**Kick-off memo: remote-control wall-climbing spider**

A toy maker wants a remote-control spider that climbs walls, for children of eight and up. It has to pass for a living tarantula: dark, hairy, with eight legs that move as it goes. It comes with its own handset. Plan for 100,000 sets a year.

**What it must do**
- Climb smooth painted walls, tiles and glass, and also run on the floor, at 0.3 m/s or more.
- Steer both ways. A quarter turn on a wall should lose no more than 50 mm of height.
- Run for 0.12 h (about 7 minutes) on an on-board 3.7 V supply, and recharge from the handset within 90 minutes.
- Answer at 8 m indoors, with three sets in one room. It must sell without radio approval.

**Limits**
- Spider: at most 170 mm wide, 140 mm long and 45 mm high, to suit the gift box; at most 65 g, so that a fall on someone does no harm.
- Handset: at most 140 by 110 by 60 mm over everything, for small hands. It takes AA cells to IEC R6. Its controls must bear a thumb's push of 20 N.
- The spider will drop off the wall now and then. It should survive 1 m onto a wooden floor.
- Batteries may be reached only with a tool, and the battery door's fastener must stay on its door.

**The maker**

The customer moulds small plastic parts and assembles them by hand. Its moulds open in a straight line, with plain side slides; it has no unscrewing or collapsing cores. The assembly line has screwdrivers, hand presses and glue, but nobody who can adjust a mechanism, so nothing may depend on setting by eye. The spider's final line does no soldering.

---

**What holds it to the wall**

At 65 g the spider weighs 0.64 N, and it must hold that by friction while it drives. Walls are plaster and glass, so magnets are out. Suction feet would each have to seal, release and carry load. A free propeller as large as the 140 mm limit needs at least 2.2^1.5 / √(2 × 1.2 × 0.0154) = 17 W for 2.2 N. That is 4.6 A at 3.7 V, which empties a 0.3 Ah cell in 0.065 h.

A fan that sucks air from under a skirted chassis needs far less. The skirts meet the wall on a rectangle of 30.8 by 82.4 mm. Less the two wheel notches, that is about 2,400 mm². At 900 Pa it presses with 2.2 N.

The impeller is 26 mm across and runs at 37,000 rpm, so its tip moves at 50 m/s. Then ρu² is 3,000 Pa, and 900 Pa asks for less than a third of it. The fan draws about 0.75 A, or 2.8 W. Air enters through 1.5 mm ring slots, which keep fingers off the blades from below.

**Wheels carry, legs only move**

Legs that walked would have to lift and grip while the skirt stayed sealed. I let two hidden wheels do the driving, and the legs are meant to stay off the wall.

A drive with its motor fills 20.3 mm of a chassis 24.4 mm wide at its rim. Two side by side would need about 40 mm. So one stands behind the fan with its wheel on the left, and the same unit, turned half round, stands in front with its wheel on the right. The price is that the wheels are staggered, and turns on a wall are uneven.

Wheels on the legs' crank axles would stand 60 mm apart along the body and only 25.4 mm across it, and would mostly skid in a turn. Each wheel therefore has a short axle of its own, 11.7 mm nearer the fan, which cuts the 60 mm to 36.6.

**Torque and gearing**

Climbing takes 0.57 N × 7 mm / 2 = 2 mN m at each wheel, about 3 with drag and legs. A turn on the wall takes about 7. The drive is rated at 8 and peaks at 10 while it turns.

The motor is a 6 by 12 mm coreless type. Three spur stages of module 0.3 give 33/8 × 30/9 × 30/9 = 45.8 to 1. Two equal stages would need gears of about 54 teeth, 8 mm in radius, on an axle 7 mm above the wall. The last pinion drives two equal gears, one for the wheel and one for the cranks, so the legs need no motor. A child may hold a wheel for long. The bridge now chops current at 0.75 A, which holds a blocked wheel to about 16 mN m, but it is a quarter above the motor's rating and suits only a short stall. It must be set to 0.6 A. At 0.6 A, 16 × 0.6 / 0.75 = 13 mN m still covers the peak of 10. The motor's heat in a long stall has to be tested.

Tyres are silicone, 14 mm across, stretched over six keys on acetal hubs. At 500 rpm they roll at 0.37 m/s.

**Eight legs from four cranks**

Each crank axle has a disc at both ends with a 2.5 mm throw. A flat nylon link runs on the crank and slides on a fixed guide, and carries two legs. Flats on the axle set the left and right cranks opposite, so nobody times them. The front and rear axles belong to different motors, so their phases drift; as drawn, neighbouring legs still clear each other at any phase, the closest pair by only about 0.2 mm once flocked. The pivots' 0.1 mm play and moulding tolerances can use that up, so that pair must be set further apart before release.

**Shell, skirts and flock**

At this volume the plastic pieces are injection moulded. The shell, chassis and fan housing are ABS with walls of about 1 mm and 0.7 degrees of draft. Openings where the mould halves meet lean by 3 degrees. The legs are nylon channels, open underneath, so they leave a straight mould; a slide forms the socket in each root. Shell and legs are flocked for the hairy look.

The skirts are die-cut cloth strips, stuck to a 45 degree rim. Laid along its edge by eye they would miss the maker's limits, so the line needs a jig for them, which isn't drawn yet. The chassis stands in it between 45 degree flanks, which carry the rim's slope on to a ledge 1.1 mm below the chassis floor, where the wall will be. Glue goes on the rim only, and each strip is laid on its flank with its lower edge on the ledge. Blocks in the wheel notches stop the side strips, and the end strips fit between those. A lip along each wheel notch comes within 0.6 mm of the wall and throttles the leak there.

**Gearbox and bearings**

Case and lid are acetal, and their bores are the bearings for 2 mm steel axles, headed from wire. The crank axle's long end also runs in a fork on the chassis. Two dowels place the lid, so the axles line up by themselves.

**Handset**

Infrared needs no radio approval. Three emitters stand in a hood on top. The spider's receiver sits under the abdomen's roof, tilted 18 degrees toward the rear, which faces the child when the spider climbs.

Charging needs 5 V. Four AA cells fall to that at 1.25 V each, with much of their charge left; six still give 6 V at 1.0 V each. Side by side they take 88 mm of width. In two layers they would make the handset about 67 mm deep over the sticks, against the 60 allowed.

Each stick swings 25 degrees either way onto push switches. Stops on an acetal cradle take a hard push, so the switches do not. At 20 N, 19.5 mm above the axis, two stops share 390 / 9.4 = 41 N.

**Supply, bought parts and leads**

Motors, lithium cell, lamps, receiver, switches, plugs and screws are bought. The cell, 27 by 8 by 20 mm, leans on the fan housing; the board stands upright behind it. Climbing draws about 1.2 A, and every motor at its limit 2 A with the bridge at 0.6 A. The cell, each motor and the shell's loom end in plugs, so the final line solders nothing. Slotted posts guide the front motor's leads past the fan.

**Assembly and service**

Each drive is built on its case. Skirts, drives and fan go on the chassis, then the bare links with their screws, then the legs with glue. Board and cell follow. The shell's loom is plugged in before the shell goes down, held by two screws from below. Removing them opens the spider. The glued legs stand partly in the way of the links' screws, so a broken leg is not meant to be replaced.

**Check against the brief**

*Size:* met. The spider is 150 mm wide, 124 long and 39 high, against 170, 140 and 45. The handset is 124 by 97 mm, and 52.5 deep over the sticks, against 140, 110 and 60.

*AA cells:* met. R6 allows 14.5 by 50.5 mm; the bay gives each cell 14.8, and its contacts are drawn for 49.2 to 50.5.

*Mass:* to be tested; I estimate 58 g.

*Climbing:* to be tested. With about 2.0 N on the tyres and a friction of 0.8 they hold 1.6 N, against 0.57 N of weight. Dust will lower that.

*Speed:* to be tested; 0.37 m/s by calculation.

*Turning on a wall:* missed to the right. To the left, braking the inner wheel should lose about 6 mm. To the right the inner wheel has to run backward and the tyres skid; I expect 50 to 135 mm lost. That is the cost of the stagger. Will the buyer accept it? If not, both drives must stand side by side, which makes the spider heavier and 20 mm wider, so its legs must be shortened to keep it within 170 mm, and the front cranks need another drive. Its mass and running time must then be checked again, against 65 g and 0.12 h.

*Floor:* to be tested. With the fan off the spider rocks about a degree onto one skid, and a rear toe may brush the floor. It sinks 1.8 mm, with only about 1.5 left under it, so the rear feet must be raised. On a wall a skid can touch too.

*Running time:* to be tested. 0.3 Ah / 2 A = 0.15 h even at the limit.

*Charging:* to be tested; 0.3 Ah at 0.3 A is one hour plus the taper.

*8 m range and three sets:* to be tested. The handset has a three-way channel switch. The spider has no selector, so the sets are paired: spiders are switched on one at a time, and the child then presses both trim keys at once. The handset sends a pairing code, and the spider follows that handset's channel until it is switched off. Neither this nor a timing that keeps three handsets on one 38 kHz carrier apart is written yet.

*No radio approval:* met, by infrared.

*20 N on the controls:* to be tested, on the sticks, trim keys and knobs.

*1 m drop:* to be tested. The legs are the weak point; if they break, their pegs must be thicker.

*Battery access:* met. A captive M2 screw holds the handset's door, and the spider's cell lies behind the shell's screws.

*Maker's limits:* met for the moulds, which need only straight opening and side slides. Flats, dowels and keyed plugs replace setting by eye; the skirts stay open until their jig is drawn and tried.

The model that follows still has the staggered wheels. The buyer's answer on right turns has to come before release.

design.py (build123d, millimetres) builds the pieces and their assembly, and ends with product, the parts list, where each made piece names the folder of its shop programs. Its other words: bodies: what moves as one, the first standing still; joins: how the copies of a body hold; joints: a tree, each at 0 in the pose drawn; stops: copies that meet at the end of a range; loops: pins that close a linkage; couples: gears, screws, belts and cables; followers: pushed along until they touch; rolls: how it runs on the floor; cables: drawn only; order: each copy with the way it comes from, and how far; show: about six seconds of the product at work; along: threaded on before the wire is fixed; beside: lies by the product; bends: pressed aside as the other moves; limbs: a latch, tab or flap that bends as part of its piece; yearly: how many are made in a year; spec: the ratings, loads, sizes and flows of such a product; turn: leaves its place by turning; drives: what moves each axis. Part 1 of 4:

FILE: design.py
"""Remote-control wall-climbing spider with its infrared handset.

The spider faces -y, and its left side is +x. A fan sucks it to the wall and two staggered wheels drive it.
Each gearbox also turns an axle with a crank at both ends; these work four links with two legs each.
"""

import math
from functools import cache

from build123d import *


DRAFT = 0.7  # degrees, on all moulded walls
SHUT_OFF = 3  # degrees, on the edges of openings where the mould's halves shut on each other
WALL = 1  # the spider's mouldings
COVE = WALL / 2  # the radius of their inside corners

# Shell: two domes with a waist between them, two fangs, two palps
RIM_Z = 4.5
ABDOMEN_Y, ABDOMEN_Z, ABDOMEN_R = 23, 4, 35
HEAD_Y, HEAD_R, HEAD_TOP = -24, 23.5, 28
CROWN_WALL = 1.15  # the head's roof
SHELL_WAIST, SHELL_WAIST_Y = (21, 21), (-21, 12)  # half its width, its height; from y, to y
FANG_X = 3.7
FANG = [(0, -46.4, 4.3, 1.5), (6, -46.2, 4.2, 1.4), (11.5, -45.6, 4.05, 1), (16, -44, 3.8, 0), (19.7, -40.4, 3.4, -0.5), (22.3, -35, 2.8, -0.5)]  # z, y, radius, the groove between the two
EYE_X, EYE_Z, EYE_SEAT_Y = 4.5, 16.3, -44
PALP_AT, PALP_HEADING, PALP_WIDE = (14.7, -40), -94, 6.8
PALP_CROWN = [(-7, 16.5), (-3, 18), (0, 20.6), (4, 22.4), (7.5, 22.7), (11.5, 21.6), (15, 17), (18, 11), (21, 10.2), (24, 9), (25.5, 7.5)]  # along it, height
PALP_ARCH = [(-8, 13.5), (0, 13.5), (4.5, 17), (7.5, 16), (10, 12), (12.3, 6.8)]
PALP_WINDOW = (8.6, 19.3, 14.5)  # from x, to x, top
LEG_WINDOWS = [(-41.3, -27.7, 15.8), (-16.9, 1.5, 16.4), (-8, 9.2, 14), (15.4, 29.4, 19.8)]  # from y, to y, top
RECEIVER_TILT, RECEIVER_SEAT = 18, 33.5  # it is glued under the roof, just behind the crown, and only its lens looks out
RECEIVER_SIZE, RECEIVER_LENS = (5, 6.95, 2.8), (2, 2.25)  # the lens's radius, and how far it stands from the body's end
SHELL_POSTS, SHELL_POST_TOP = [(-7.5, 24), (7.5, -24)], 12
LOOM_CLIP = (-3.5, -21, 21.5)  # a slotted rib under the head's roof holds the eyes' leads

# Legs: one arch, stretched and turned for each
LEG_WIDE, LEG_ROOT_X, LEG_BEND, TOE = 7, 19, 6, 7
LEG_CROWN = [(0, 18), (5, 23.8), (10, 26.3), (12.5, 26.1), (17, 27), (21, 25.4), (26, 19), (30, 11.4), (33, 8.1), (38, 7.7), (41, 6.5), (42.5, 4.8)]
LEG_ARCH = [(4, 12.3), (8, 18.4), (14, 21.6), (19.6, 18.7), (24.4, 11.6), (28.7, 4)]
LEGS = {  # the root's y, length, rim and crown; its socket's floor and depth; heading; stretch; the foot's z; the knee's rise
    1: dict(y=-34.5, root=7, rim=4.8, crown=12, socket=5.8, deep=4, heading=-33, stretch=0.83, foot=6.5, rise=0),
    2: dict(y=-10.2, root=10.5, rim=5, crown=15.2, socket=9.5, deep=6, heading=-15, stretch=1.0, foot=4.2, rise=-0.5),
    3: dict(y=2.2, root=13, rim=3.1, crown=11.5, socket=4, deep=6, heading=6, stretch=1.02, foot=3.4, rise=-1),
    4: dict(y=22, root=16, rim=5.5, crown=14.9, socket=9.2, deep=6, heading=20, stretch=1.0, foot=5.8, rise=-0.5),
}
PEG, GLUE_GAP = (3.6, 4.2), 0.04  # a link's peg for a leg, wide and high, with a round top
# Knurls on axles and motor shafts are drawn plain at their mean diameter; their crests bite 0.05 deeper a side
SHAFT_PRESS = 0.05  # interference on motor shafts, as a share of their diameter
PRESS, FIRM_PRESS = 0.04, 0.08  # interference on switches' levers and in ABS; in acetal and nylon
PIN_PRESS = 0.01  # on gear pins, which case and lid shut in
TYRE_STRETCH, TYRE_KEYS = 0.5, 6

# Axles, wheels, cranks and links
AXLE_Y, AXLE_Z, THROW = 30, 7, 2.5  # the cranks' axles
AXLE_D, AXLE_END, AXLE_FLAT, COLLAR = 2, 14.2, 0.7, (2.8, 0.5)  # the flats' distance from the axis; the collar's diameter and length
FRONT_CRANK, REAR_CRANK = 300, 30  # the left cranks' angles from +y
TYRE_X, TYRE_WIDE, TYRE_D, HUB_D, HUB_FLANGE = 11.3, 2.8, 14, 10.4, 0.8
HUB_X, HUB_BOSS = 10.4, 4  # where the bosses of wheels and cranks begin, and their diameter
DISC_D, DISC_T, CRANK_FACE_X = 8.6, 2, 15.15
LINK_T, LINK_BAR, LINK_EYE = 2.2, 3.2, 6
FRONT_GUIDE, REAR_GUIDE = (9.2, 5), (-2.8, 12.6)  # y, z of the bosses that guide the front and the rear links
PIVOT_D, PIVOT_PLAY = 3.4, 0.1  # links run on moulded bosses, under washer-head screws; this end play lets a foot sag 1.2
LINK_X, PIVOT_END_X = CRANK_FACE_X + PIVOT_PLAY / 2, CRANK_FACE_X + LINK_T + PIVOT_PLAY
RUN, AXLE_RUN, GEAR_RUN = 0.2, 0.06, 0.04  # play of running fits: in general; of axles and of gears, on steel

# Gearbox, in its own frame: the cranks' axle is the z axis, x points away from the fan and y up
MODULE, SHIFT, BACKLASH = 0.3, 0.45, 0.08
PINION_TEETH, FIRST_TEETH, SECOND_TEETH, OUTPUT_TEETH = 8, (33, 9), (30, 9), 30
GEAR_WAYS = (180, 68, 0)  # from the axle to the second gear, on to the first, on to the motor
WHEEL_AT = (-MODULE * (OUTPUT_TEETH + SECOND_TEETH[1]), 0)  # the second gear stands between two output gears: the cranks' and the wheel's
CASE_Z, LID_Z = 1.9, 9.2
FIRST_FACE, FACE = 1.2, 1.5
GATE_ROOM = 0.5  # between the gears' gated sides and the case's floors
FIRST_Z, SECOND_Z, OUTPUT_Z = CASE_Z + WALL + GATE_ROOM, 4.95, 7.3
GEAR_PIN, GEAR_PIN_Z = (1, 8), 1.75
LID_SCREWS, LID_DOWELS, DOWEL_D = [(4.2, 9.4), (-10, 8.8)], [(5.2, -3.5), (-13, 6.2)], 1.2
DOWEL_PLAY, DOWEL_SLOT, PIN_PLAY = 0.04, 0.3, 0.15  # in the lid: the dowels' play, what the second one's slot adds to it, the gear pins' play
GATE_R, GATE_WELL = 2.5, (1.8, 0.3)  # a gear's gate lies on the floor of a ring groove, so wide and deep
DRIVE_MOTOR, MOTOR_SEAT = dict(d=6, long=12, shaft=0.8, out=2.8, nose=2.2), 3

# Chassis and skirts
CHASSIS_X, CHASSIS_Y, FLOOR_Z, CHASSIS_RIM = 12.2, 38, 1.1, 3.2
FLOOR_TOP = FLOOR_Z + WALL
WHEEL_Y = AXLE_Y + WHEEL_AT[0]
NOTCH_X, NOTCH_Y = TYRE_X - 0.3, (WHEEL_Y - 6.3, WHEEL_Y + 6.3)  # where the wheels stand
DAM_Z = 0.6  # a lip round each notch throttles the air that leaks in there, and stays off the wall when suction draws the chassis down
INLET_D, GRILLE_SLOT, GRILLE_BAR, GRILLE_RINGS, GRILLE_SPOKES = 16, 1.5, 0.9, 3, 4
FOOT_POSTS, FOOT_Z, FOOT_T = [(-1.5, 19.5), (-1.5, 25)], 6.4, 1.2
FORK_X, BULKHEAD_Y = (6.8, 8.2), 37
SKID_AT, SKID_Z = (-9.5, 34.5), 0.6  # under suction too, only one skid can touch at a time, so the tyres keep the load
SKIRT_T, SKIRT_FLARE, RIM_LAND, RIM_TOP = 0.1, 45, 0.9, 0.6

# Fan
FAN_MOTOR = dict(d=7, long=16, shaft=1, out=5, nose=2.5)
IMPELLER_D, BLADES = 26, 9
HOUSING_R, HOUSING_Z = 14.8, 7.6
FAN_MOTOR_Z = HOUSING_Z + WALL
FAN_POST, FAN_POST_Z, FAN_FOOT = (-8.6, 14.4), 4.2, (10.2, 10)
CHEEK_X, CHEEK_Y = 13.6, (-6.5, 10.6)  # the housing's side walls carry the links' guides, shield the cell's ends and stop short of the stretched tyre
HOOK_WIDE, HOOK_BARB = 1.8, 0.5  # at its tip; the arm widens toward its root
VENTS = (10, 13.4)  # radii of the slots that let exhaust air up to the motor
WIRE_COMBS = [(4, -8, 17.5), (8, 0, 20)]  # x, y, top

# Cell and board
CELL_SIZE, CELL_ROUND, TAPE = (27, 8, 20), 2, (22, 12, 0.5)
CELL_AT, CELL_TILT = (11.6, 10.7), 30  # it leans back over the left wheel; y, z of its rear lower edge
BOARD_X, BOARD_Y, BOARD_T, BOARD_Z, BOARD_CORNER = 20, 41.8, 0.8, (4.5, 27), 5.5
BOARD_SCREWS = [(1.2, 11), (11.2, 7)]  # on the board, x runs to the spider's right and y up
MODE_SWITCH_AT, SOCKET_AT = (-9.5, 9.3), (6.2, 4.5)
SOCKET_SIZE, SOCKET_PINS = (5, 9, 5), [(0, 7.8), (0, 3.5)]
# Keyed headers, JST PH and Molex PicoBlade: pitch, what the body adds to the pins' span, its depth and height, the plug's top, the holes
PH, PICOBLADE = dict(pitch=2, ends=3.9, deep=4.5, high=6, mated=8, hole=0.8), dict(pitch=1.25, ends=3, deep=3.2, high=4.2, mated=5.7, hole=0.5)
HEADERS = {  # on the board's front: kind, pins, place
    "cell": (PH, 2, (15.5, 18.5)), "fan": (PICOBLADE, 2, (-5.8, 24.3)), "front motor": (PICOBLADE, 2, (-11, 24.3)),
    "rear motor": (PICOBLADE, 2, (11, 24.3)), "shell": (PICOBLADE, 7, (2.6, 24.3)),
}
WIRE_D, MOTOR_WIRE_D, LEAD_HOLE, WIRE_HOLE = 0.8, 1, 0.9, 1.1
LOOM_LOOP, LOOM_BEND = (48.6, 15.5), 3.4  # y, z and radius of the bight that the receiver's leads make behind the board, so that they can be plugged in with the shell off

# Slide switches, to their catalogue sizes: body, how far the lever stands out, its whole travel, pins and frame legs
THREE_WAY = dict(body=(10.6, 4.4, 4.5), lever=4, travel=4, pins=[(-3, 0), (-1, 0), (1, 0), (3, 0)], legs=[(-5.1, 0), (5.1, 0)])
TWO_WAY = dict(body=(8.5, 3.7, 3.5), lever=5, travel=2, pins=[(-2.5, 0), (0, 0), (2.5, 0)], legs=[])
SWITCH_LEVER, SWITCH_HIGH, LEG_HOLE = (2, 1.5), 8.5, 1.5

# Thread-forming screws: size, pilot hole, clearance hole
SMALL_SCREW, BOARD_SCREW, HOUSING_SCREW = (1.4, 1.1, 1.6), (1.7, 1.35, 2), (2.2, 1.75, 2.5)
LINK_SCREW_LONG, LINK_WASHER = 4, (5, 0.5)  # a 1.7 screw with a washer head

# Handset, in its own frame: x to the right, y up, z to the front, with the seam at z = 0
HANDSET_AT, HANDSET_TURN = (-12, 209), -14
SKIN = 2  # wall
SKIN_COVE, BAY_COVE = SKIN / 2, 0.75  # radii of inside corners: of that wall, and of the thinner ones
FACE_Z, COLUMN_Z, PLATE_Z, GRIP_Z, BACK_Z = 22.5, 23.5, 24, 24.6, -16
SHOULDER_AT, SHOULDER_R, SHOULDER_Y, SHOULDER_ROUND = (24, 47.3), 42.7, 69.5, 9
WAIST, HIP = (57.6, 38), (52, 4.2)
TOP_STEP, SHOULDER_LIP = (25.4, 0.8), [(59.6, 68.2), (61.1, 69), (58, 72.6)]  # half the step's width, and its depth
LINE_WIDE, LINE_DEEP, SEAM_X = 0.5, 0.4, 28.8  # engraved panel lines
CHEEK_LINE, RING_LINES = [(29.3, 70), (20.1, 73.7), (14.6, 80)], (102, 152)
COLUMN_LINE = [(9.2, 37.2), (9.2, 60.2), (3.7, 60.2), (3.7, 70.7), (9.3, 70.7), (11.6, 75)]
PLATE_X, PLATE_Y = 45.5, (0.5, 36.8)
COLUMN = [(11.6, 34), (11.6, 71), (16.8, 88)]
GRIP_AT, GRIP_HALF = (54.2, 22), (7.7, 18.5)
GRIP = [(54.6, 45), (49.6, 37), (46.9, 26), (46.6, 12), (47.2, 5), (50, 3.6), (55, 3.5), (59.4, 4.9), (61.3, 10), (62, 20), (61.3, 30), (58.4, 39.5)]
GRIP_NOTCHES = [(31.5, 6), (25.8, 6.5), (19.3, 8.4)]  # y, width
BOLT_HEADS = [(29, 77), (51.3, 65.3)]
VENT_X, VENT_Y, VENT_PITCH = 4.7, 44.3, 4.2
PLATE_GROOVES, LOUVRE = [(32.4, 39), (21.7, 31), (11.2, 23.5)], (9.5, 0.6)  # y, inner end; the slope above each, high and deep
CHANNEL_AT, POWER_AT, LAMP_AT, KEYS_AT = (0, 74.6), (17.8, 24.3), (0, 24.3), [(-22.2, 24.3), (-13.4, 24.3)]
KEY, KEY_ROUND, KNOB, KEY_TOP = (8.5, 8.3), 1.3, (4, 3.4), 25.6
KEY_STEM, KNOB_FLANGE = 4, 4.5  # over the tops of their switches
HOOD_X, HOOD_Y, HOOD_Z, HOOD_HIGH = 16.9, 87.8, (8, 23.6), 9.2
HOOD_LUG, HOOD_LUG_Y = -0.3 - TOP_STEP[1], (-7, -2)
EMITTERS_X, EMITTER_Z, EMITTER_PADS_Y = (-9.5, 0, 9.5), 16, 82
STICK_X, STICK_Y, PIVOT_Z, DOME_R, STICK_TIP, STICK_SWING = 32, 55.3, 17, 11.8, 19.5, 25
OPENING_R, RING_R = 10.8, 14.6
TRUNNION_D, ARBOR_D, CRADLES, CRADLE_PEGS = 4, 4.5, [(-14, -12.2), (16.4, 18.2)], (-8, 8)  # along the stick's axis
STOP_X, STOP_Y, RIM_PAD = (5.3, 6.8), (7, 9.6), 0.7  # the cradle stops the dome's rim when its pad has pressed a switch 0.8
SPRING_WIRE, SPRING_R, SPRING_PITCH, SPRING_TURNS, SPRING_LEG, SPRING_AT = 0.5, 2.6, 0.6, 3, 12.5, 12.6
FINGER_Y, REST_Y, FORK_DEEP = (4, 5.3), (8, 9.3), (2.6, 5.2)  # forks on the stick and on the housing keep each of the spring's legs
TACT_REACH, TACT_BODY, TACT_FLOOR, TACT_HIGH, KEY_TACT_HIGH = 10.7, 3.5, 1.2, 5, 9.5
TACT_TRAVEL, KEY_TRAVEL = 1.2, 0.25  # the sticks' switches have soft plungers, and close at 0.5
HANDSET_BOARD_T, HANDSET_BOARD_TOP = 1.2, 7.25
HANDSET_BOARD = [(28, 16), (51, 39), (51, 62), (38, 71.5), (20, 84)]
BOARD_POSTS, BOARD_RESTS = [(-42, 41), (42, 41), (0, 58), (0, 33)], [(-27, 60), (27, 58), (-18, 30), (18, 30)]
HOUSING_POSTS = [(-52.5, 15), (52.5, 15), (-46.5, 72), (46.5, 72)]
BATTERY_PADS, CHARGE_PADS = [(-24, 71.5), (24, 71.5)], [(-19.6, 78), (-19.6, 80)]
RELIEF_HOLES, RELIEF_D = [(-13.4, 78), (-13.4, 80)], 1.3  # the charging lead is woven through the board
PLUG_HOLE_AT, PLUG_HOLE_D = (-11.8, 80.5), 5.6  # its plug passes through the pocket's floor
AA_D, AA_LONG, AA_PITCH, AA_Z = 14.3, 50.3, 14.8, -7  # IEC R6 cells
BAY_X, BAY_Y, BAY_FLOOR, BAY_WALL = 45, (8, 62.4), 0.4, 1.5
DOOR_X, DOOR_Y, DOOR_T, DOOR_SCREW_AT, DOOR_TABS = 47, (4.6, 64.5), 1.5, (0, 67.5), (-25, 25)
DOOR_SINK, NAIL_NOTCH = 1.7, (8, 18, 3)  # for its screw's head; from x, to x, wide
DOOR_SCREW, DOOR_NECK, CLIP, INSERT = (2, 6), (1.5, 2.1), (4, 0.4), (3, 4)  # diameter, length: a captive M2 screw, its circlip and its brass insert
INSERT_Z = BACK_Z + DOOR_T + DOOR_SINK + 0.7
CONTACT_T, CONTACT_LOW, CONTACT_HIGH, CONTACT_HALF = 0.15, 1.6, 14.3, 6.4
BARB = [(0, 11), (0.4, 11), (0, 13)]  # on each edge of a contact
TONGUE_WIDE, TONGUE_R, TONGUE_FOLD, TAG = 9.6, 0.6, 175, (2.6, 4.7)  # a tongue is folded back from the edge at the door
TONGUE_LONG, CREST_R, CREST_ANGLE, TONGUE_TAIL = 6.45, 1.5, 25, 1.6  # its crest lies on the cell's axis
TONGUE_FREE = 11  # degrees that a tongue stands further out than it sits, so that it presses cells of 49.2 to 50.5 mm with 2 to 4 N
POCKET_X, POCKET_Y, POCKET_FLOOR = 15, (74.5, 84.5), -2.5  # for the charging lead
COVER_X, COVER_Y, COVER_Z, COVER_LIPS = 18.5, (72.8, 86.3), -13.4, (74, 80)
COVER_STEP, CATCH_X, CATCH_ROOT, CATCH_NIB = 1.35, 4, 74.6, 0.7
PLUG_AT = (1, 81.9, -5)


LOW = (Align.CENTER, Align.CENTER, Align.MIN)


def polar(radius, angle, origin=(0, 0)):
    return (origin[0] + radius * math.cos(math.radians(angle)), origin[1] + radius * math.sin(math.radians(angle)))


def lean(height, draft=DRAFT):
    """How far a drafted wall leans over a height."""
    return abs(height) * math.tan(math.radians(draft))


def post(at, root, tip, d, draft=DRAFT):
    """A round post or core pin along z, d across at its tip and wider toward its root."""
    plane = Plane((*at, root), z_dir=(0, 0, tip - root))
    if not draft:
        return Solid.make_cylinder(d / 2, abs(tip - root), plane)
    return Solid.make_cone(d / 2 + lean(tip - root, draft), d / 2, abs(tip - root), plane)


def rib(xs, ys, root, tip, draft=DRAFT):
    """A block along z that spans xs and ys at its tip and is wider toward its root."""
    (x0, x1), (y0, y1) = sorted(xs), sorted(ys)
    wide, deep, e, way = x1 - x0, y1 - y0, lean(tip - root, draft), math.copysign(1, tip - root)
    corner = Plane((x0 - e, y1 + e if way > 0 else y0 - e, root), x_dir=(1, 0, 0), z_dir=(0, -way, 0))
    return Solid.make_wedge(wide + 2 * e, abs(tip - root), deep + 2 * e, e, e, wide + e, deep + e, corner)


def inside_corners(body, shortest):
    """The edges, this long at least, where two of a body's faces meet in a sharp inside corner."""
    normals = {}
    for face in body.faces():
        for edge in face.edges().filter_by(lambda edge: edge.length >= shortest):
            normals.setdefault(edge, []).append(face.normal_at(edge @ 0.5))
    return ShapeList(edge for edge, (a, *b) in normals.items() if b and a.get_angle(b[0]) > 55 and body.is_inside(edge @ 0.5 + (a - b[0]) * 0.02))


def rounded(body, z, radius, upright=False):
    """A body with its edges at this height rounded, and its upright ones if so asked."""
    level = lambda edge, at: abs((edge @ at).Z - z) < 0.001
    return body.fillet(radius, [edge for edge in body.edges() if (any if upright else all)(level(edge, at) for at in (0, 1))])


def rooted(body, z, radius=COVE):
    """A rib, post or wall with a fillet round its foot, where it stands on a face at this height."""
    ground = block((-200, 200), (-200, 200), (z, z - math.copysign(1, body.center().Z - z)))
    standing = body + ground
    foot = standing.edges().filter_by_position(Axis.Z, z - 0.001, z + 0.001).filter_by(lambda edge: edge.length < 400)
    return standing.fillet(radius, foot) - ground


def block(xs, ys, zs):
    low, high = zip(*map(sorted, (xs, ys, zs)))
    return Solid.make_box(*(b - a for a, b in zip(low, high)), Plane(low))


def rod(start, end, d):
    way = Vector(end) - Vector(start)
    return Solid.make_cylinder(d / 2, way.length, Plane(start, z_dir=way))


def turned(*profile, at=(0, 0)):
    """A solid of revolution about z from its corners (radius, z)."""
    face = Face(Wire.make_polygon([(at[0] + r, at[1], z) for r, z in profile]))
    return Solid.revolve(face, 360, Axis((*at, 0), (0, 0, 1)))


def belt(circles, z=0):
    """The face inside a belt round circles (x, y, radius), listed anticlockwise."""
    pairs = list(zip(circles, circles[1:] + circles[:1]))
    normals = [math.degrees(math.atan2(b[1] - a[1], b[0] - a[0]) - math.acos((a[2] - b[2]) / math.dist(a[:2], b[:2]))) for a, b in pairs]
    on = lambda circle, angle: (*polar(circle[2], angle, circle), z)
    edges = []
    for (a, b), leaves, arrives in zip(pairs, normals, normals[-1:] + normals):
        edges.append(Edge.make_three_point_arc(on(a, arrives), on(a, arrives + (leaves - arrives) % 360 / 2), on(a, leaves)))
        edges.append(Edge.make_line(on(a, leaves), on(b, leaves)))
    return Face(Wire(edges))


def across(outline, xs):
    """A prism along x on an outline of points (y, z)."""
    return Solid.extrude(Face(Wire.make_polygon([(xs[0], y, z) for y, z in outline])), (xs[1] - xs[0], 0, 0))


def lead_in(at, mouth, way, d, size=0.2):
    """The chamfer at the mouth of a bore along z; way points into the bore."""
    return turned((0, mouth), (d / 2 + size, mouth), (d / 2 - 0.1, mouth + way * (size + 0.1)), (0, mouth + way * (size + 0.1)), at=at)


def height_at(points, u):
    """The height at u of a fair curve through points (u, height) that never overshoots them."""
    u = min(max(u, points[0][0]), points[-1][0])
    rates = [(b[1] - a[1]) / (b[0] - a[0]) for a, b in zip(points, points[1:])]
    slopes = [rates[0], *(2 * p * q / (p + q) if p * q > 0 else 0 for p, q in zip(rates, rates[1:])), rates[-1]]
    k = max(i for i in range(len(rates)) if points[i][0] <= u)
    step = points[k + 1][0] - points[k][0]
    t = (u - points[k][0]) / step
    return (1 + 2 * t) * (1 - t) ** 2 * points[k][1] + t * t * (3 - 2 * t) * points[k + 1][1] + step * t * (1 - t) * ((1 - t) * slopes[k] - t * slopes[k + 1])


# Legs and palps are channels, open underneath, lofted through upright arches


def arch(at, heading, wide, base, crown):
    """An upright arch across a limb's path."""
    shape = [(-1, 0), (-0.96, 0.85), (-0.86, 1.175), (0.86, 1.175), (0.96, 0.85), (1, 0)]
    points = [(*polar(side * wide / 2, heading + 90, at), base + rise * (crown - base)) for side, rise in shape]
    return Wire([Edge.make_bezier(*points), Edge.make_line(points[-1], points[0])])


def channel(path, crown, rim, wide, hollow_from=None):
    """A limb's outer body; or, from a place along it, the room under it."""
    start, end = crown[0][0], crown[-1][0]
    wall = 0 if hollow_from is None else WALL + 0.05
    first, last = (hollow_from, end - 2.4) if wall else (start, end)
    count = round((last - first) / 1.3)
    places = [first + (last - first) * k / count for k in range(count + 1)]
    if not wall:
        places = [first, first + 0.5, *places[1:-1], last - 0.65, last - 0.25, last]
    arches = []
    for u in places:
        slope = (height_at(crown, u + 0.6) - height_at(crown, u - 0.6)) / 1.2
        toe = math.sqrt(1 - (max(u - end + TOE, 0) / (TOE + 0.15)) ** 2)
        root = 1 - 0.04 * max(1 - (u - start) / 2, 0) ** 2
        top = height_at(crown, u) - wall * math.hypot(1, slope) - 6 * (1 - root)
        base = sum(height_at(rim, u + d) for d in (-2, 0, 2)) / 3 - 2.4 - wall
        arches.append(arch(*path(u), wide * toe * root - 2 * wall, base, top))
    return Solid.make_loft(arches)


def under_arch(at, heading, rim, before, after, half_width):
    """All that lies under a limb's rim: level before its arch and after it."""
    plane = Plane((*polar(half_width, heading + 90, at), 0), x_dir=(*polar(1, heading), 0), z_dir=(*polar(1, heading - 90), 0))
    with BuildSketch() as side:
        with BuildLine():
            Spline(*rim)
            Polyline(rim[-1], (after, rim[-1][1]), (after, -20), (before, -20), (before, rim[0][1]), rim[0])
        make_face()
    return Solid.extrude(plane * side.face(), plane.z_dir * 2 * half_width)


def leg_path(leg):
    """Place and heading along a left leg: its root points along x from the origin, then it turns; 0 is where it starts to rise."""
    turn = leg["heading"]
    radius = LEG_BEND / math.radians(turn)
    centre = (leg["root"] - LEG_BEND, radius)

    def path(u):
        if u < -LEG_BEND:
            return (leg["root"] + u, 0), 0
        heading = turn * min(1 + u / LEG_BEND, 1)
        return polar(max(u, 0), turn, polar(radius, heading - 90, centre)), heading

    return path


def peg(plane, *stations):
    """A bar with a flat underside and a round top, along a plane's normal through stations (distance, how much larger than the peg's tip)."""
    sections = []
    for along, more in stations:
        r, middle = PEG[0] / 2 + more, PEG[1] - PEG[0] / 2
        on = lambda x, y, along=along: plane.from_local_coords((x, y, along))
        sides = Wire.make_polygon([on(-r, middle), on(-r, -more), on(r, -more), on(r, middle)], close=False)
        sections.append(Wire([*sides.edges(), Edge.make_three_point_arc(on(r, middle), on(0, middle + r), on(-r, middle))]))
    return Solid.make_loft(sections, ruled=True)


def leg_socket(number):
    """The blind socket in a leg's root; the peg bottoms in it."""
    floor, deep = LEGS[number]["socket"], LEGS[number]["deep"]
    return peg(Plane.YZ.shift_origin((0, 0, floor)), (0, GLUE_GAP + lean(deep)), (deep, GLUE_GAP))


@cache
def leg_forms(number):
    """A left leg's outer body, the room under it, and what lies under its rim."""
    leg = LEGS[number]
    path = leg_path(leg)
    shaped = lambda u, z: (u * leg["stretch"], z + (leg["rise"] * min(z - 4, 20) + (leg["foot"] - 4) * max(24 - z, 0) * (u > 14)) / 20)
    crown = [(-leg["root"], leg["crown"]), (-4.5, leg["crown"] + 0.3), *(shaped(*p) for p in LEG_CROWN)]
    rim = [(0, leg["rim"]), *(shaped(*p) for p in LEG_ARCH)]
    sleeve = rib((-1, leg["deep"] + WALL), (-8, 8), 30, leg["socket"] - WALL)
    room = max((channel(path, crown, rim, LEG_WIDE, 1.4 - leg["root"]) - sleeve).solids(), key=lambda solid: solid.volume)
    return channel(path, crown, rim, LEG_WIDE), room, under_arch(*path(0), rim, -70, 90, 70)


def leg(number, right=False):
    """A leg, with the middle of its root's face over the origin."""
    outer, room, under = leg_forms(number)
    with BuildPart() as piece:
        add(outer)
        add([under, room, leg_socket(number)], mode=Mode.SUBTRACT)
        if right:
            mirror(about=Plane.YZ, mode=Mode.REPLACE)
    return piece.part


def make_left_leg_1():
    return leg(1)


def make_left_leg_2():
    return leg(2)


def make_left_leg_3():
    return leg(3)


def make_left_leg_4():
    return leg(4)


def make_right_leg_1():
    return leg(1, right=True)


def make_right_leg_2():
    return leg(2, right=True)


def make_right_leg_3():
    return leg(3, right=True)


def make_right_leg_4():
    return leg(4, right=True)


# Shell


def dome(at, radius, top, fullness, seam=90):
    """A dome on the floor, a little fuller than an ellipsoid."""
    on = lambda r, z: (*polar(r, seam, at), z)
    outline = Edge.make_bezier(on(radius + 0.1, 0), on(radius + 0.05, fullness[0] * top), on(fullness[1] * radius, top), on(0, top))
    face = Face(Wire([outline, *Wire.make_polygon([on(0, top), on(0, 0), on(radius + 0.1, 0)], close=False).edges()]))
    return Solid.revolve(face, 360, Axis((*at, 0), (0, 0, 1)))


def fangs(inset):
    """Two lobes at the rim, which run together into the head's brow."""
    sections = []
    for z, y, radius, groove in FANG:
        r, level = radius - inset, z - inset * z / 25
        half = [(0, y - r + groove), (FANG_X / 2, y - r + min(groove / 4, groove * 0.75)), (FANG_X, y - r), polar(r, -45, (FANG_X, y)), (FANG_X + r, y), (FANG_X + 0.9 * r, y + r)]
        left, right = ([(side * x, v, level) for x, v in half] for side in (1, -1))
        steps = range(len(half))
        sections.append(Wire([Edge.make_spline(left, parameters=steps), Edge.make_line(left[-1], right[-1]), Edge.make_spline(right[::-1], parameters=steps)]))
    return Solid.make_loft(sections)


def waist(inset):
    """The arch that bridges the links between head and abdomen."""
    wide, high = (size - inset for size in SHELL_WAIST)
    shape = [(-1, 0), (-0.99, 0.8), (-0.97, 1.13), (-0.85, 1.02), (0.85, 1.02), (0.97, 1.13), (0.99, 0.8), (1, 0)]
    points = [(x * wide, SHELL_WAIST_Y[0], z * high) for x, z in shape]
    return Solid.extrude(Face(Wire([Edge.make_bezier(*points), Edge.make_line(points[-1], points[0])])), (0, SHELL_WAIST_Y[1] - SHELL_WAIST_Y[0], 0))


@cache
def shell_domes(inset=0):
    """Abdomen, waist, head and fangs, so far inside the outer face."""
    with BuildPart() as domes:
        with Locations((0, ABDOMEN_Y, ABDOMEN_Z)):
            Sphere(ABDOMEN_R - inset, arc_size1=0, align=(Align.CENTER, Align.CENTER, Align.MIN), rotation=(0, 0, -90))
        add(post((0, ABDOMEN_Y), ABDOMEN_Z, 0, 2 * (ABDOMEN_R - inset), 0).rotate(Axis((0, ABDOMEN_Y, 0), (0, 0, 1)), 90))
        add(dome((0, HEAD_Y), HEAD_R - inset, HEAD_TOP - inset * CROWN_WALL / WALL, (0.7, 0.56)))
        add(waist(inset))
        add(fangs(inset))
    return domes.part


@cache
def palp_forms():
    """The left palp's outer body, the room under it, and what lies under its rim."""
    path = lambda u: (polar(u, PALP_HEADING, PALP_AT), PALP_HEADING)
    half, apex = PALP_WIDE / 2 + 0.1, max(z for _, z in PALP_ARCH) + 0.5
    flanks = rib((PALP_ARCH[0][0] - 1, PALP_CROWN[-1][0] + 2), (-half, half), -2, apex, SHUT_OFF).moved(Location(PALP_AT, PALP_HEADING))
    under = under_arch(PALP_AT, PALP_HEADING, PALP_ARCH[1:], PALP_ARCH[0][0], 30, PALP_WIDE) & flanks
    return channel(path, PALP_CROWN, PALP_ARCH, PALP_WIDE), channel(path, PALP_CROWN, PALP_ARCH, PALP_WIDE, -4), under


def window(plane, left, right, top, depth):
    """An arched opening in the shell's rim."""
    flare = lean(top + 2, SHUT_OFF)
    with BuildSketch() as opening:
        Polygon((left - flare, -2), (right + flare, -2), (right, top), (left, top), align=None)
        fillet(opening.vertices().group_by(Axis.Y)[-1], 4.5)
    end = Plane(plane.location * Location((0, 0, depth), (-SHUT_OFF, 0, 0)))
    return Solid.extrude(plane * opening.face(), plane.z_dir * (depth + 1)).split(end, Keep.BOTTOM)


@cache
def shell_windows():
    left = [window(Plane.YZ.offset(10), *sizes, 30) for sizes in LEG_WINDOWS] + [window(Plane.XZ.offset(33), *PALP_WINDOW, 14), palp_forms()[2]]
    return [*left, *(opening.mirror(Plane.YZ) for opening in left)]


RECEIVER = Location((0, ABDOMEN_Y, ABDOMEN_Z), (-RECEIVER_TILT, 0, 0)) * Pos(0, 0, RECEIVER_SEAT)  # the middle of its lens, on its seat


def lens_hole():
    return post((0, RECEIVER.position.Y), 45, RECEIVER.position.Z - 1, 2 * RECEIVER_LENS[0] + 0.2)


def eye_bores():
    return [rod((side * EYE_X, EYE_SEAT_Y, EYE_Z), (side * EYE_X, -100, EYE_Z), 3.1) for side in (1, -1)]


@cache
def shell_skin():
    outer = palp_forms()[0]
    with BuildPart() as skin:
        add(shell_domes())
        add([outer, outer.mirror(Plane.YZ)])
        add(lens_hole(), mode=Mode.SUBTRACT)
    return skin.part


@cache
def shell_room():
    """The room inside the shell, less the bosses, the clip and the seats that hang from it."""
    hollow = palp_forms()[1]
    with BuildPart() as room:
        add(shell_domes(WALL))
        add([hollow, hollow.mirror(Plane.YZ)])
        for at in SHELL_POSTS:
            add(post(at, 40, SHELL_POST_TOP, 3.2), mode=Mode.SUBTRACT)
            gusset = [Wire.make_rect(long, 0.9 + 2 * lean(z - SHELL_POST_TOP), Plane((*at, z))) for z, long in ((SHELL_POST_TOP + 1.5, 2.4), (40, 11))]
            add(Solid.make_loft(gusset, ruled=True), mode=Mode.SUBTRACT)
            add(post(at, SHELL_POST_TOP, SHELL_POST_TOP + 5, SMALL_SCREW[1], 0))
        for side in (1, -1):
            add(block((side * 0.2, side * (EYE_X + 3.2)), (EYE_SEAT_Y - 8, EYE_SEAT_Y), (EYE_Z - 2.4, 26)), mode=Mode.SUBTRACT)
            with BuildSketch(Plane.XZ.offset(-EYE_SEAT_Y)):  # room for the eye's flange
                add(belt([(side * EYE_X, EYE_Z, 2), (side * EYE_X, EYE_Z - 3, 2.05)]))
            extrude(amount=-5)
        # a flat seat for the receiver, between two ribs
        add(block((-8, 8), (-8, 8), (0, 3)).moved(RECEIVER), mode=Mode.SUBTRACT)
        for side in (1, -1):
            add(rib((side * (RECEIVER_SIZE[0] / 2 + 0.15), side * (RECEIVER_SIZE[0] / 2 + 1.15)), (RECEIVER.position.Y - 1, RECEIVER.position.Y + 3), 39, RECEIVER.position.Z - 2.5), mode=Mode.SUBTRACT)
        x, y, z = LOOM_CLIP
        for side in (1, -1):
            add(rib((x + side * (WIRE_D + 0.1), x + side * (WIRE_D + 1.3)), (y - 1.5, y + 1.5), HEAD_TOP, z), mode=Mode.SUBTRACT)
    return room.part


def make_shell():
    with BuildPart() as shell:
        add(shell_skin())
        add(shell_room(), mode=Mode.SUBTRACT)
        add(block((-70, 70), (-90, 90), (-5, RIM_Z)), mode=Mode.SUBTRACT)
        add(shell_windows(), mode=Mode.SUBTRACT)
        add(eye_bores(), mode=Mode.SUBTRACT)
    return shell.part


# Chassis


def both_ends(at):
    """A place at the rear drive, and the same place at the front one."""
    return [at, (-at[0], -at[1])]


def board_pilots():
    return [rod((-x, BULKHEAD_Y + 0.8, z), (-x, 90, z), SMALL_SCREW[1]) for x, z in BOARD_SCREWS]


WELLS = [*((at, SHELL_POST_TOP) for at in SHELL_POSTS), *((at, FAN_POST_Z) for at in both_ends(FAN_POST))]  # place, and the height of its seat


def screw_wells():
    """The wells through which the screws of the shell and of the fan housing are driven from below."""
    return [post(at, 0, seat - WALL, 3.2) for at, seat in WELLS]


def make_chassis():
    with BuildPart() as chassis:
        # a tray whose rim slopes to carry the skirts
        add(rib((-CHASSIS_X, CHASSIS_X), (-CHASSIS_Y, CHASSIS_Y), FLOOR_Z + RIM_LAND, CHASSIS_RIM, SKIRT_FLARE))
        extrude(chassis.faces().sort_by(Axis.Z)[0], RIM_LAND)
        tray = block((RIM_TOP - CHASSIS_X, CHASSIS_X - RIM_TOP), (RIM_TOP - CHASSIS_Y, CHASSIS_Y - RIM_TOP), (FLOOR_TOP, CHASSIS_RIM))
        add(rounded(tray, FLOOR_TOP, COVE, upright=True), mode=Mode.SUBTRACT)
        motor_end, tip = DRIVE_MOTOR["long"] - CASE_Z, CHASSIS_X + lean(CHASSIS_RIM - FLOOR_Z, SKIRT_FLARE)
        for end in (1, -1):
            # the wheel's notch, with a lip along it and a dam under the end of each skirt
            add(block((end * NOTCH_X, end * 20), [end * y for y in NOTCH_Y], (0, CHASSIS_RIM)), mode=Mode.SUBTRACT)
            add(block((end * (NOTCH_X - WALL), end * NOTCH_X), [end * y for y in NOTCH_Y], (DAM_Z, FLOOR_Z)))
            dam = [(NOTCH_X - WALL, DAM_Z), (tip, DAM_Z), (tip, FLOOR_Z), (CHASSIS_X + RIM_LAND, CHASSIS_RIM - RIM_LAND), (CHASSIS_X, FLOOR_Z), (NOTCH_X - WALL, FLOOR_Z)]
            for y in (NOTCH_Y[0] - WALL, NOTCH_Y[1]):
                add(Solid.extrude(Face(Wire.make_polygon([(end * x, end * y, z) for x, z in dam])), (0, end * WALL, 0)))
            # a stop behind the motor; and a rib from the shell's post to the tray's end, forked for the axle
            add(rooted(rib((-end * (motor_end + 0.25), -end * (motor_end + 1.4)), (end * (AXLE_Y + HUB_BOSS / 2 + 0.4), end * (CHASSIS_Y - 0.3)), FLOOR_TOP, AXLE_Z + 4), FLOOR_TOP))
            add(rooted(rib([-end * x for x in FORK_X], (end * (SHELL_POSTS[0][1] + 2), end * (CHASSIS_Y - 0.3)), FLOOR_TOP, AXLE_Z + 1.5), FLOOR_TOP))
            with BuildSketch(Plane.YZ.offset(-end * (FORK_X[0] - 0.5))):
                add(belt([(end * AXLE_Y, AXLE_Z, (AXLE_D + RUN) / 2), (end * AXLE_Y, AXLE_Z + 3, AXLE_D / 2 + 0.4)]))
            extrude(amount=-end * 2.5, mode=Mode.SUBTRACT)
        # the bell-mouthed duct under the impeller, and the grille across it
        add(turned((8.7, FLOOR_TOP), (11.7, CHASSIS_RIM - 0.05), (12, CHASSIS_RIM - 0.05), (12, FLOOR_TOP)))
        with BuildSketch(Plane.XY.offset(FLOOR_Z)):
            for k in range(GRILLE_RINGS):
                outer = INLET_D / 2 - k * (GRILLE_SLOT + GRILLE_BAR)
                Circle(outer)
                Circle(outer - GRILLE_SLOT, mode=Mode.SUBTRACT)
            with PolarLocations(INLET_D / 2, GRILLE_SPOKES, 45):
                Rectangle(INLET_D, GRILLE_BAR, mode=Mode.SUBTRACT)
        extrude(amount=WALL, mode=Mode.SUBTRACT)
        for at in both_ends(SKID_AT):
            add(turned((0, SKID_Z), (0.6, SKID_Z), (1.7, FLOOR_Z), (0, FLOOR_Z), at=at))
        # posts for the gearboxes
        for at in (place for foot in FOOT_POSTS for place in both_ends(foot)):
            add(rooted(post(at, FLOOR_TOP, FOOT_Z, 3.3), FLOOR_TOP))
            add(post(at, FOOT_Z, FLOOR_TOP, SMALL_SCREW[1] - 0.05), mode=Mode.SUBTRACT)
        # posts for the shell and the fan housing, each with a cup for its boss
        for (at, seat), well in zip(WELLS, screw_wells()):
            add(rooted(post(at, FLOOR_TOP, seat + 0.8, 5.3), FLOOR_TOP))
            add(well, mode=Mode.SUBTRACT)
            add(post(at, seat + 0.8, seat, 3.3, 8), mode=Mode.SUBTRACT)
            add(post(at, FLOOR_Z, seat, SMALL_SCREW[2], 0), mode=Mode.SUBTRACT)
        # a bulkhead with a post for the board on each side of the charging socket; the fork's rib, the motor's stop and a spine brace it
        (near, _), (far, _) = BOARD_SCREWS
        add(rooted(rib((-far, -near), (BULKHEAD_Y, CHASSIS_Y - 0.15), FLOOR_TOP, AXLE_Z + 3), FLOOR_TOP))
        add(rooted(rib((-near - 0.6, 0.6 - near), (FOOT_POSTS[1][1] + 1.2, CHASSIS_Y - 0.3), FLOOR_TOP, AXLE_Z - 2.3), FLOOR_TOP))
        for x, z in BOARD_SCREWS:
            add(rib((-x - 1.6, 1.6 - x), (BULKHEAD_Y + 0.05, BOARD_Y + 1), CHASSIS_RIM, z + 3.5) & block((-20, 20), (0, BOARD_Y), (0, 30)))
        add(board_pilots(), mode=Mode.SUBTRACT)
    return chassis.part


def skirt_outline(long, first, last):
    """A flat strip along x that hangs from y = 0; its first or last end may be mitred to meet its neighbour."""
    wide, mitre = CHASSIS_RIM / math.cos(math.radians(SKIRT_FLARE)), lean(CHASSIS_RIM, SKIRT_FLARE)
    return [(0, 0), (long, 0), (long + mitre * last, wide), (-mitre * first, wide)]


SIDE_SKIRT, SHORT_SKIRT = skirt_outline(CHASSIS_Y + NOTCH_Y[0], False, True), skirt_outline(CHASSIS_Y - NOTCH_Y[1], True, False)
END_SKIRT = skirt_outline(2 * CHASSIS_X, True, True)


def skirt(outline):
    with BuildPart() as strip:
        with BuildSketch():
            Polygon(*outline, align=None)
        extrude(amount=SKIRT_T)
    return strip.part


def make_side_skirt():
    return skirt(SIDE_SKIRT)


def make_short_skirt():
    return skirt(SHORT_SKIRT)


def make_end_skirt():
    return skirt(END_SKIRT)


# Fan


def motor_bore(at, floor, mouth, motor, press):
    """A sleeve's bore: it grips the can at its floor, and widens toward a lead-in at its mouth."""
    r, way = (motor["d"] - press) / 2, math.copysign(1, mouth - floor)
    seat, lead = floor + way * MOTOR_SEAT, mouth - way * 0.3
    return turned((0, floor), (r, floor), (r, seat), (r + lean(lead - seat, 0.55), lead), (r + 0.3, mouth), (0, mouth), at=at)


def by_cell(behind, up):
    """y, z of a place so far behind the cell's back and so far up it."""
    return polar(up, 90 - CELL_TILT, polar(behind, -CELL_TILT, CELL_AT))


def cell_wall_foot(behind):
    """y, z where the wall behind the cell meets the underside of the fan housing's plate."""
    return by_cell(behind, (HOUSING_Z - by_cell(behind, 0)[1]) / math.cos(math.radians(CELL_TILT)))


CELL_WALL = [cell_wall_foot(TAPE[2]), cell_wall_foot(TAPE[2] + WALL), by_cell(TAPE[2] + WALL, CELL_SIZE[2] - 3), by_cell(TAPE[2], CELL_SIZE[2] - 3)]


def guide_pilots(side):
    return [rod((side * (CHEEK_X - 0.9), y, z), (side * 60, y, z), BOARD_SCREW[1]) for y, z in (FRONT_GUIDE, REAR_GUIDE)]


def tyre_notch():
    return rib((NOTCH_X, 20), (CHEEK_Y[1] + 0.45, 30), HOUSING_Z, AXLE_Z + TYRE_D / 2 + 0.4, SHUT_OFF)


def under_barbs(reach, root):
    """A tapered bar from this height up to the barbs of the motor's hooks, so far to either side."""
    tip = FAN_MOTOR_Z + FAN_MOTOR["long"] + 0.05
    half, foot = HOOK_WIDE / 2, HOOK_WIDE / 2 + lean(tip - root, SHUT_OFF)
    return across([(-foot, root), (foot, root), (half, tip), (-half, tip)], (-20, 20)) & rib((-reach, reach), (-5, 5), root, tip, 0.55)


def hook_window():
    """The room under the motor's two hooks, down through the plate."""
    return under_barbs(FAN_MOTOR["d"] / 2, HOUSING_Z)

def make_fan_housing():
    top, r, can_end = FAN_MOTOR_Z, FAN_MOTOR["d"] / 2, FAN_MOTOR_Z + FAN_MOTOR["long"]
    with BuildPart() as housing:
        with BuildSketch(Plane.XY.offset(HOUSING_Z)):
            Circle(HOUSING_R)
            with Locations((0, (CHEEK_Y[0] + CELL_WALL[1][0]) / 2)):
                Rectangle(2 * CRANK_FACE_X, CELL_WALL[1][0] - CHEEK_Y[0])
            add(belt([(-FAN_POST[0], -FAN_POST[1], 1.8), (-FAN_POST[0] / 2, -FAN_POST[1] / 2, 6)]))  # ear
            add(belt([(-FAN_FOOT[0], -FAN_FOOT[1], 1.2), (-FAN_FOOT[0] + 2, -FAN_FOOT[1] + 2, 3)]))
            with Locations((0, CELL_WALL[1][0])):
                Rectangle(40, 10, align=(Align.CENTER, Align.MIN), mode=Mode.SUBTRACT)
            with Locations((0, CASE_NOSE - WHEEL_Y + 0.3)):  # clears the front gearbox
                Rectangle(20, 10, align=(Align.MAX, Align.MAX), mode=Mode.SUBTRACT)
            with Locations((0, CASE_NOSE - WHEEL_Y + 0.3)):
                Rectangle(2 * (NOSE_Z - 0.4), HOUSING_R + CASE_NOSE - WHEEL_Y + 0.3, align=(Align.CENTER, Align.MAX))
        extrude(amount=WALL)
        # a slot with a lip under it leads some of the exhaust up to the motor; the rest leaves at the sides
        add(block((1 - NOSE_Z, NOSE_Z - 2.5), (-VENTS[1], -VENTS[0]), (HOUSING_Z, top)), mode=Mode.SUBTRACT)
        add(rib((0.5 - NOSE_Z, NOSE_Z - 2), (0.1 - HOUSING_R, -VENTS[1] - 0.15), HOUSING_Z, CHASSIS_RIM))
        # the wall that the cell leans on, the cheeks, and a cross wall from each cheek to the motor's hook
        add(across(CELL_WALL, (-CRANK_FACE_X, CRANK_FACE_X)))
        cheek_top = REAR_GUIDE[1] + LINK_EYE / 2
        cheek = [(CHEEK_Y[0], HOUSING_Z), *CELL_WALL[1:3], by_cell(-1.5, CELL_SIZE[2]), by_cell(2 - CELL_SIZE[1], CELL_SIZE[2]), by_cell(-CELL_SIZE[1], CELL_SIZE[2] - 2), by_cell(-CELL_SIZE[1], 1), (CHEEK_Y[0] + 1, cheek_top)]
        ledge = [CELL_WALL[0], by_cell(TAPE[2], -0.1), by_cell(-6, -0.1), (CELL_AT[0] - 7, HOUSING_Z)]
        lug = [(FRONT_GUIDE[0] - 3, HOUSING_Z), (FRONT_GUIDE[0] - 2.5, FRONT_GUIDE[1] - 2.5), (CHEEK_Y[1] - 0.1, FRONT_GUIDE[1] - 2.5), (CHEEK_Y[1], HOUSING_Z)]
        for side in (1, -1):
            add(across(cheek, (side * 13, side * CRANK_FACE_X)) & rib((side * (CHEEK_X + lean(25)), side * 20), (-20, 30), HOUSING_Z, HOUSING_Z + 25))
            add(rib((side * r, side * (CHEEK_X + 0.5)), (-0.5, 0.5), top, REAR_GUIDE[1] + 1))
            add(across(ledge, (side * 7, side * 9)) & rib((side * 7.5, side * 8.5), (0, 20), HOUSING_Z, 15))  # a ledge under the cell
            # a lug under each cheek for the front link's guide, with a gusset
            add(across(lug, (side * 13, side * CRANK_FACE_X)) & rib((side * (CHEEK_X + lean(6)), side * 20), (0, 20), HOUSING_Z, HOUSING_Z - 6))
            add(rib((side * (FAN_FOOT[0] - 0.4), side * (CHEEK_X + 0.5)), (CHEEK_Y[1] - 1.05, CHEEK_Y[1] - 0.15), HOUSING_Z, CHASSIS_RIM + 0.4))
        corners = inside_corners(housing.part, 2)
        fillet(corners.filter_by_position(Axis.Z, HOUSING_Z + WALL / 2, can_end) + corners.filter_by_position(Axis.Y, 0, CHEEK_Y[1] - 1), COVE)
        # a short ring centres the motor and leaves the rest of its can in the air; two hooks snap over its end
        add(rooted(post((0, 0), top, top + MOTOR_SEAT + 0.8, 2 * (r + WALL) + 0.2), top))
        add(under_barbs(r + WALL + 0.1, top))
        barb = [(r + WALL + 0.1, 0.05), (r + WALL + 0.1, 1.3), (r + 0.2, 1.3), (r - HOOK_BARB, 0.4), (r - HOOK_BARB, 0.05)]
        for side in (1, -1):
            add(Solid.extrude(Face(Wire.make_polygon([(side * x, -HOOK_WIDE / 2, can_end + z) for x, z in barb])), (0, HOOK_WIDE, 0)))
            for y, z in (FRONT_GUIDE, REAR_GUIDE):
                add(rod((side * CRANK_FACE_X, y, z), (side * PIVOT_END_X, y, z), PIVOT_D))
            add(guide_pilots(side), mode=Mode.SUBTRACT)
        add(tyre_notch(), mode=Mode.SUBTRACT)
        add(motor_bore((0, 0), top, top + MOTOR_SEAT + 0.8, FAN_MOTOR, PRESS), mode=Mode.SUBTRACT)
        add(hook_window(), mode=Mode.SUBTRACT)
        # two bosses for screws from below, and two feet
        behind_cell = across([CELL_WALL[0], CELL_WALL[3], (40, CELL_WALL[3][1]), (40, 0), (CELL_WALL[0][0], 0)], (-20, 20))
        add(post(FAN_POST, 20, FAN_POST_Z, 3.1) & behind_cell)
        add(post(both_ends(FAN_POST)[1], HOUSING_Z, FAN_POST_Z, 3.1))
        for at in both_ends(FAN_POST):
            add(post(at, FAN_POST_Z, HOUSING_Z + 0.2, SMALL_SCREW[1], 0), mode=Mode.SUBTRACT)
        for at in both_ends(FAN_FOOT):
            add(post(at, HOUSING_Z, FLOOR_TOP, 1.4))
        for x, y, z in WIRE_COMBS:  # slotted posts grip the front motor's leads
            add(rooted(rib((x - 1.5, x + 1.5), (y - 0.6, y + 0.6), top, z), top))
            add(rib((x - MOTOR_WIRE_D / 2, x + MOTOR_WIRE_D / 2), (y - 1, y + 1), z, z - 3), mode=Mode.SUBTRACT)
    return housing.part


IMPELLER_BACK = [(0, 5.3), (5, 5.3), (6.6, 7.2), (IMPELLER_D / 2, 7.2)]  # the end plate is dished toward the inlet


def make_impeller():
    tip, hub_top, bore = IMPELLER_D / 2, IMPELLER_BACK[-1][1] - 0.2, FAN_MOTOR["shaft"] * (1 - SHAFT_PRESS)
    with BuildPart() as impeller:
        line = Wire([Edge.make_three_point_arc(polar(5.4, 0), polar(9.4, -27), polar(tip + 1, -48))])  # blades, curved backward
        with PolarLocations(0, BLADES):
            add(Solid.make_loft([line.offset_2d(WALL / 2 + lean(z - 2)).moved(Pos(0, 0, z)) for z in (2, 8)], ruled=True))
        add(turned((4, 2.6), (8.7, 2.6), (11.7, 3.7), (tip, 3.7), *[(r, z - 0.4) for r, z in IMPELLER_BACK[:0:-1]], (4, 4.9)), mode=Mode.INTERSECT)
        add(turned(*IMPELLER_BACK, (tip, 6.2), (7, 6.2), (5.4, 4.3), (2.6, 4.3), (1.5, 3.5), (1.2, 2.7), (0, 2.7)))
        add(post((0, 0), IMPELLER_BACK[0][1], hub_top, 2.6))
        add(post((0, 0), hub_top, FAN_MOTOR_Z - FAN_MOTOR["out"], bore, 0), mode=Mode.SUBTRACT)  # the shaft bottoms in it, which sets its height
        add(lead_in((0, 0), hub_top, -1, bore), mode=Mode.SUBTRACT)
    return impeller.part


# Gearbox

SECOND_AT = polar(MODULE * (OUTPUT_TEETH + SECOND_TEETH[1]) / 2, GEAR_WAYS[0])
FIRST_AT = polar(MODULE * (SECOND_TEETH[0] + FIRST_TEETH[1]) / 2, GEAR_WAYS[1], SECOND_AT)
MOTOR_AT = polar(MODULE * (FIRST_TEETH[0] + PINION_TEETH) / 2, GEAR_WAYS[2], FIRST_AT)
CASE_FLOOR = FLOOR_TOP + 0.1 - AXLE_Z
CASE_NOSE, NOSE_Z = MODULE * OUTPUT_TEETH / 2 + 1.5, OUTPUT_Z - GATE_ROOM - WALL  # round the wheel's gear it is shallow, to clear the impeller
CASE_TOP = [(*LID_DOWELS[0], 1.3), (*MOTOR_AT, 4.1), (*LID_SCREWS[0], 1.7), (*FIRST_AT, 6.5), (*LID_SCREWS[1], 1.7)]
CASE_OUTLINE = [*CASE_TOP, (WHEEL_AT[0], 0, 3), (WHEEL_AT[0] + 0.5, LID_DOWELS[0][1], 1.3)]
LID_OUTLINE = [*CASE_TOP, (*LID_DOWELS[1], 1.3), (*WHEEL_AT, CASE_NOSE)]
WHEEL_AXLE_Z, PINION_Z = CASE_Z + WALL + 0.3, CASE_Z + WALL + 0.15


def teeth(count, z):
    """An involute spur gear's outline, 20 degrees; pinions are shifted out and wheels in."""
    shift, addendum = (SHIFT, 0.8) if count < 17 else (-SHIFT, 1)
    pitch, pressure = MODULE * count / 2, math.radians(20)
    base, root, tip = pitch * math.cos(pressure), pitch + MODULE * (shift - 1.25), pitch + MODULE * (shift + addendum)
    involute = lambda angle: math.tan(angle) - angle
    at_pitch = (MODULE * (math.pi / 2 + 2 * shift * math.tan(pressure)) - BACKLASH / 2) / (2 * pitch)
    half = lambda r: math.degrees(at_pitch + involute(pressure) - involute(math.acos(min(base / r, 1))))
    low = max(base, root + 0.05)
    edges = []
    for k in range(count):
        on = lambda r, side, k=k: (*polar(r, 360 * k / count + side * half(r)), z)
        for side in (-1, 1):
            edges += [Edge.make_line(on(root, side), on(low, side)), Edge.make_three_point_arc(on(low, side), on((low + tip) / 2, side), on(tip, side))]
        edges.append(Edge.make_three_point_arc(on(tip, -1), on(tip, 0), on(tip, 1)))
        edges.append(Edge.make_three_point_arc(on(root, 1), on(root, 0, k + 0.5), on(root, -1, k + 1)))
    return Face(Wire(edges))


def meshing(angle, count, way, other):
    """The angle of a gear that meshes with one at this angle, which it lies that way from."""
    return way + 180 - (180 - (way - angle) * count) / other


def make_motor_pinion():
    bore = DRIVE_MOTOR["shaft"] * (1 - SHAFT_PRESS)
    with BuildPart() as pinion:
        extrude(teeth(PINION_TEETH, 0), FACE + 0.2, dir=(0, 0, 1))
        add(post((0, 0), FACE + 0.2, FACE + 0.9, 1.6))
        add(post((0, 0), 0, CASE_Z + DRIVE_MOTOR["out"] - PINION_Z, bore, 0), mode=Mode.SUBTRACT)  # the shaft bottoms in it
        add(lead_in((0, 0), 0, 1, bore, 0.1), mode=Mode.SUBTRACT)
    return pinion.part


def gate_well():
    """The ring groove in a gear's underside, which keeps the gate's vestige off the case."""
    wide, deep = GATE_WELL
    inner, outer = GATE_R - wide / 2, GATE_R + wide / 2
    return turned((inner, 0), (outer, 0), (outer - deep / 2, deep), (inner + deep / 2, deep))


def cluster_gear(counts, face, z, next_z):
    """A wheel with a pinion on it."""
    with BuildPart() as gear:
        extrude(teeth(counts[0], 0), face, dir=(0, 0, 1))
        extrude(teeth(counts[1], face), next_z + FACE + 0.15 - z - face, dir=(0, 0, 1))
        Hole((GEAR_PIN[0] + GEAR_RUN) / 2)
        add(gate_well(), mode=Mode.SUBTRACT)
    return gear.part


def make_first_gear():
    return cluster_gear(FIRST_TEETH, FIRST_FACE, FIRST_Z, SECOND_Z)


def make_second_gear():
    return cluster_gear(SECOND_TEETH, FACE, SECOND_Z, OUTPUT_Z)


def make_output_gear():
    """It is pressed down onto its axle's collar."""
    with BuildPart() as gear:
        extrude(teeth(OUTPUT_TEETH, 0), FACE + 0.2, dir=(0, 0, 1))
        Hole((AXLE_D - FIRM_PRESS) / 2)
        add([lead_in((0, 0), 0, 1, AXLE_D - FIRM_PRESS, 0.15), gate_well()], mode=Mode.SUBTRACT)
    return gear.part


NOSE_OUTLINE = [(x, y, r - lean(NOSE_Z - CASE_Z) + 0.02) for x, y, r in LID_OUTLINE]


def case_nose():
    """The shallow part of the case, as a solid body."""
    return Solid.extrude_taper(belt(NOSE_OUTLINE, NOSE_Z), (0, 0, LID_Z - NOSE_Z), DRAFT) & rib((-30, LID_SCREWS[1][0]), (CASE_FLOOR + lean(12), 30), 0, 12)
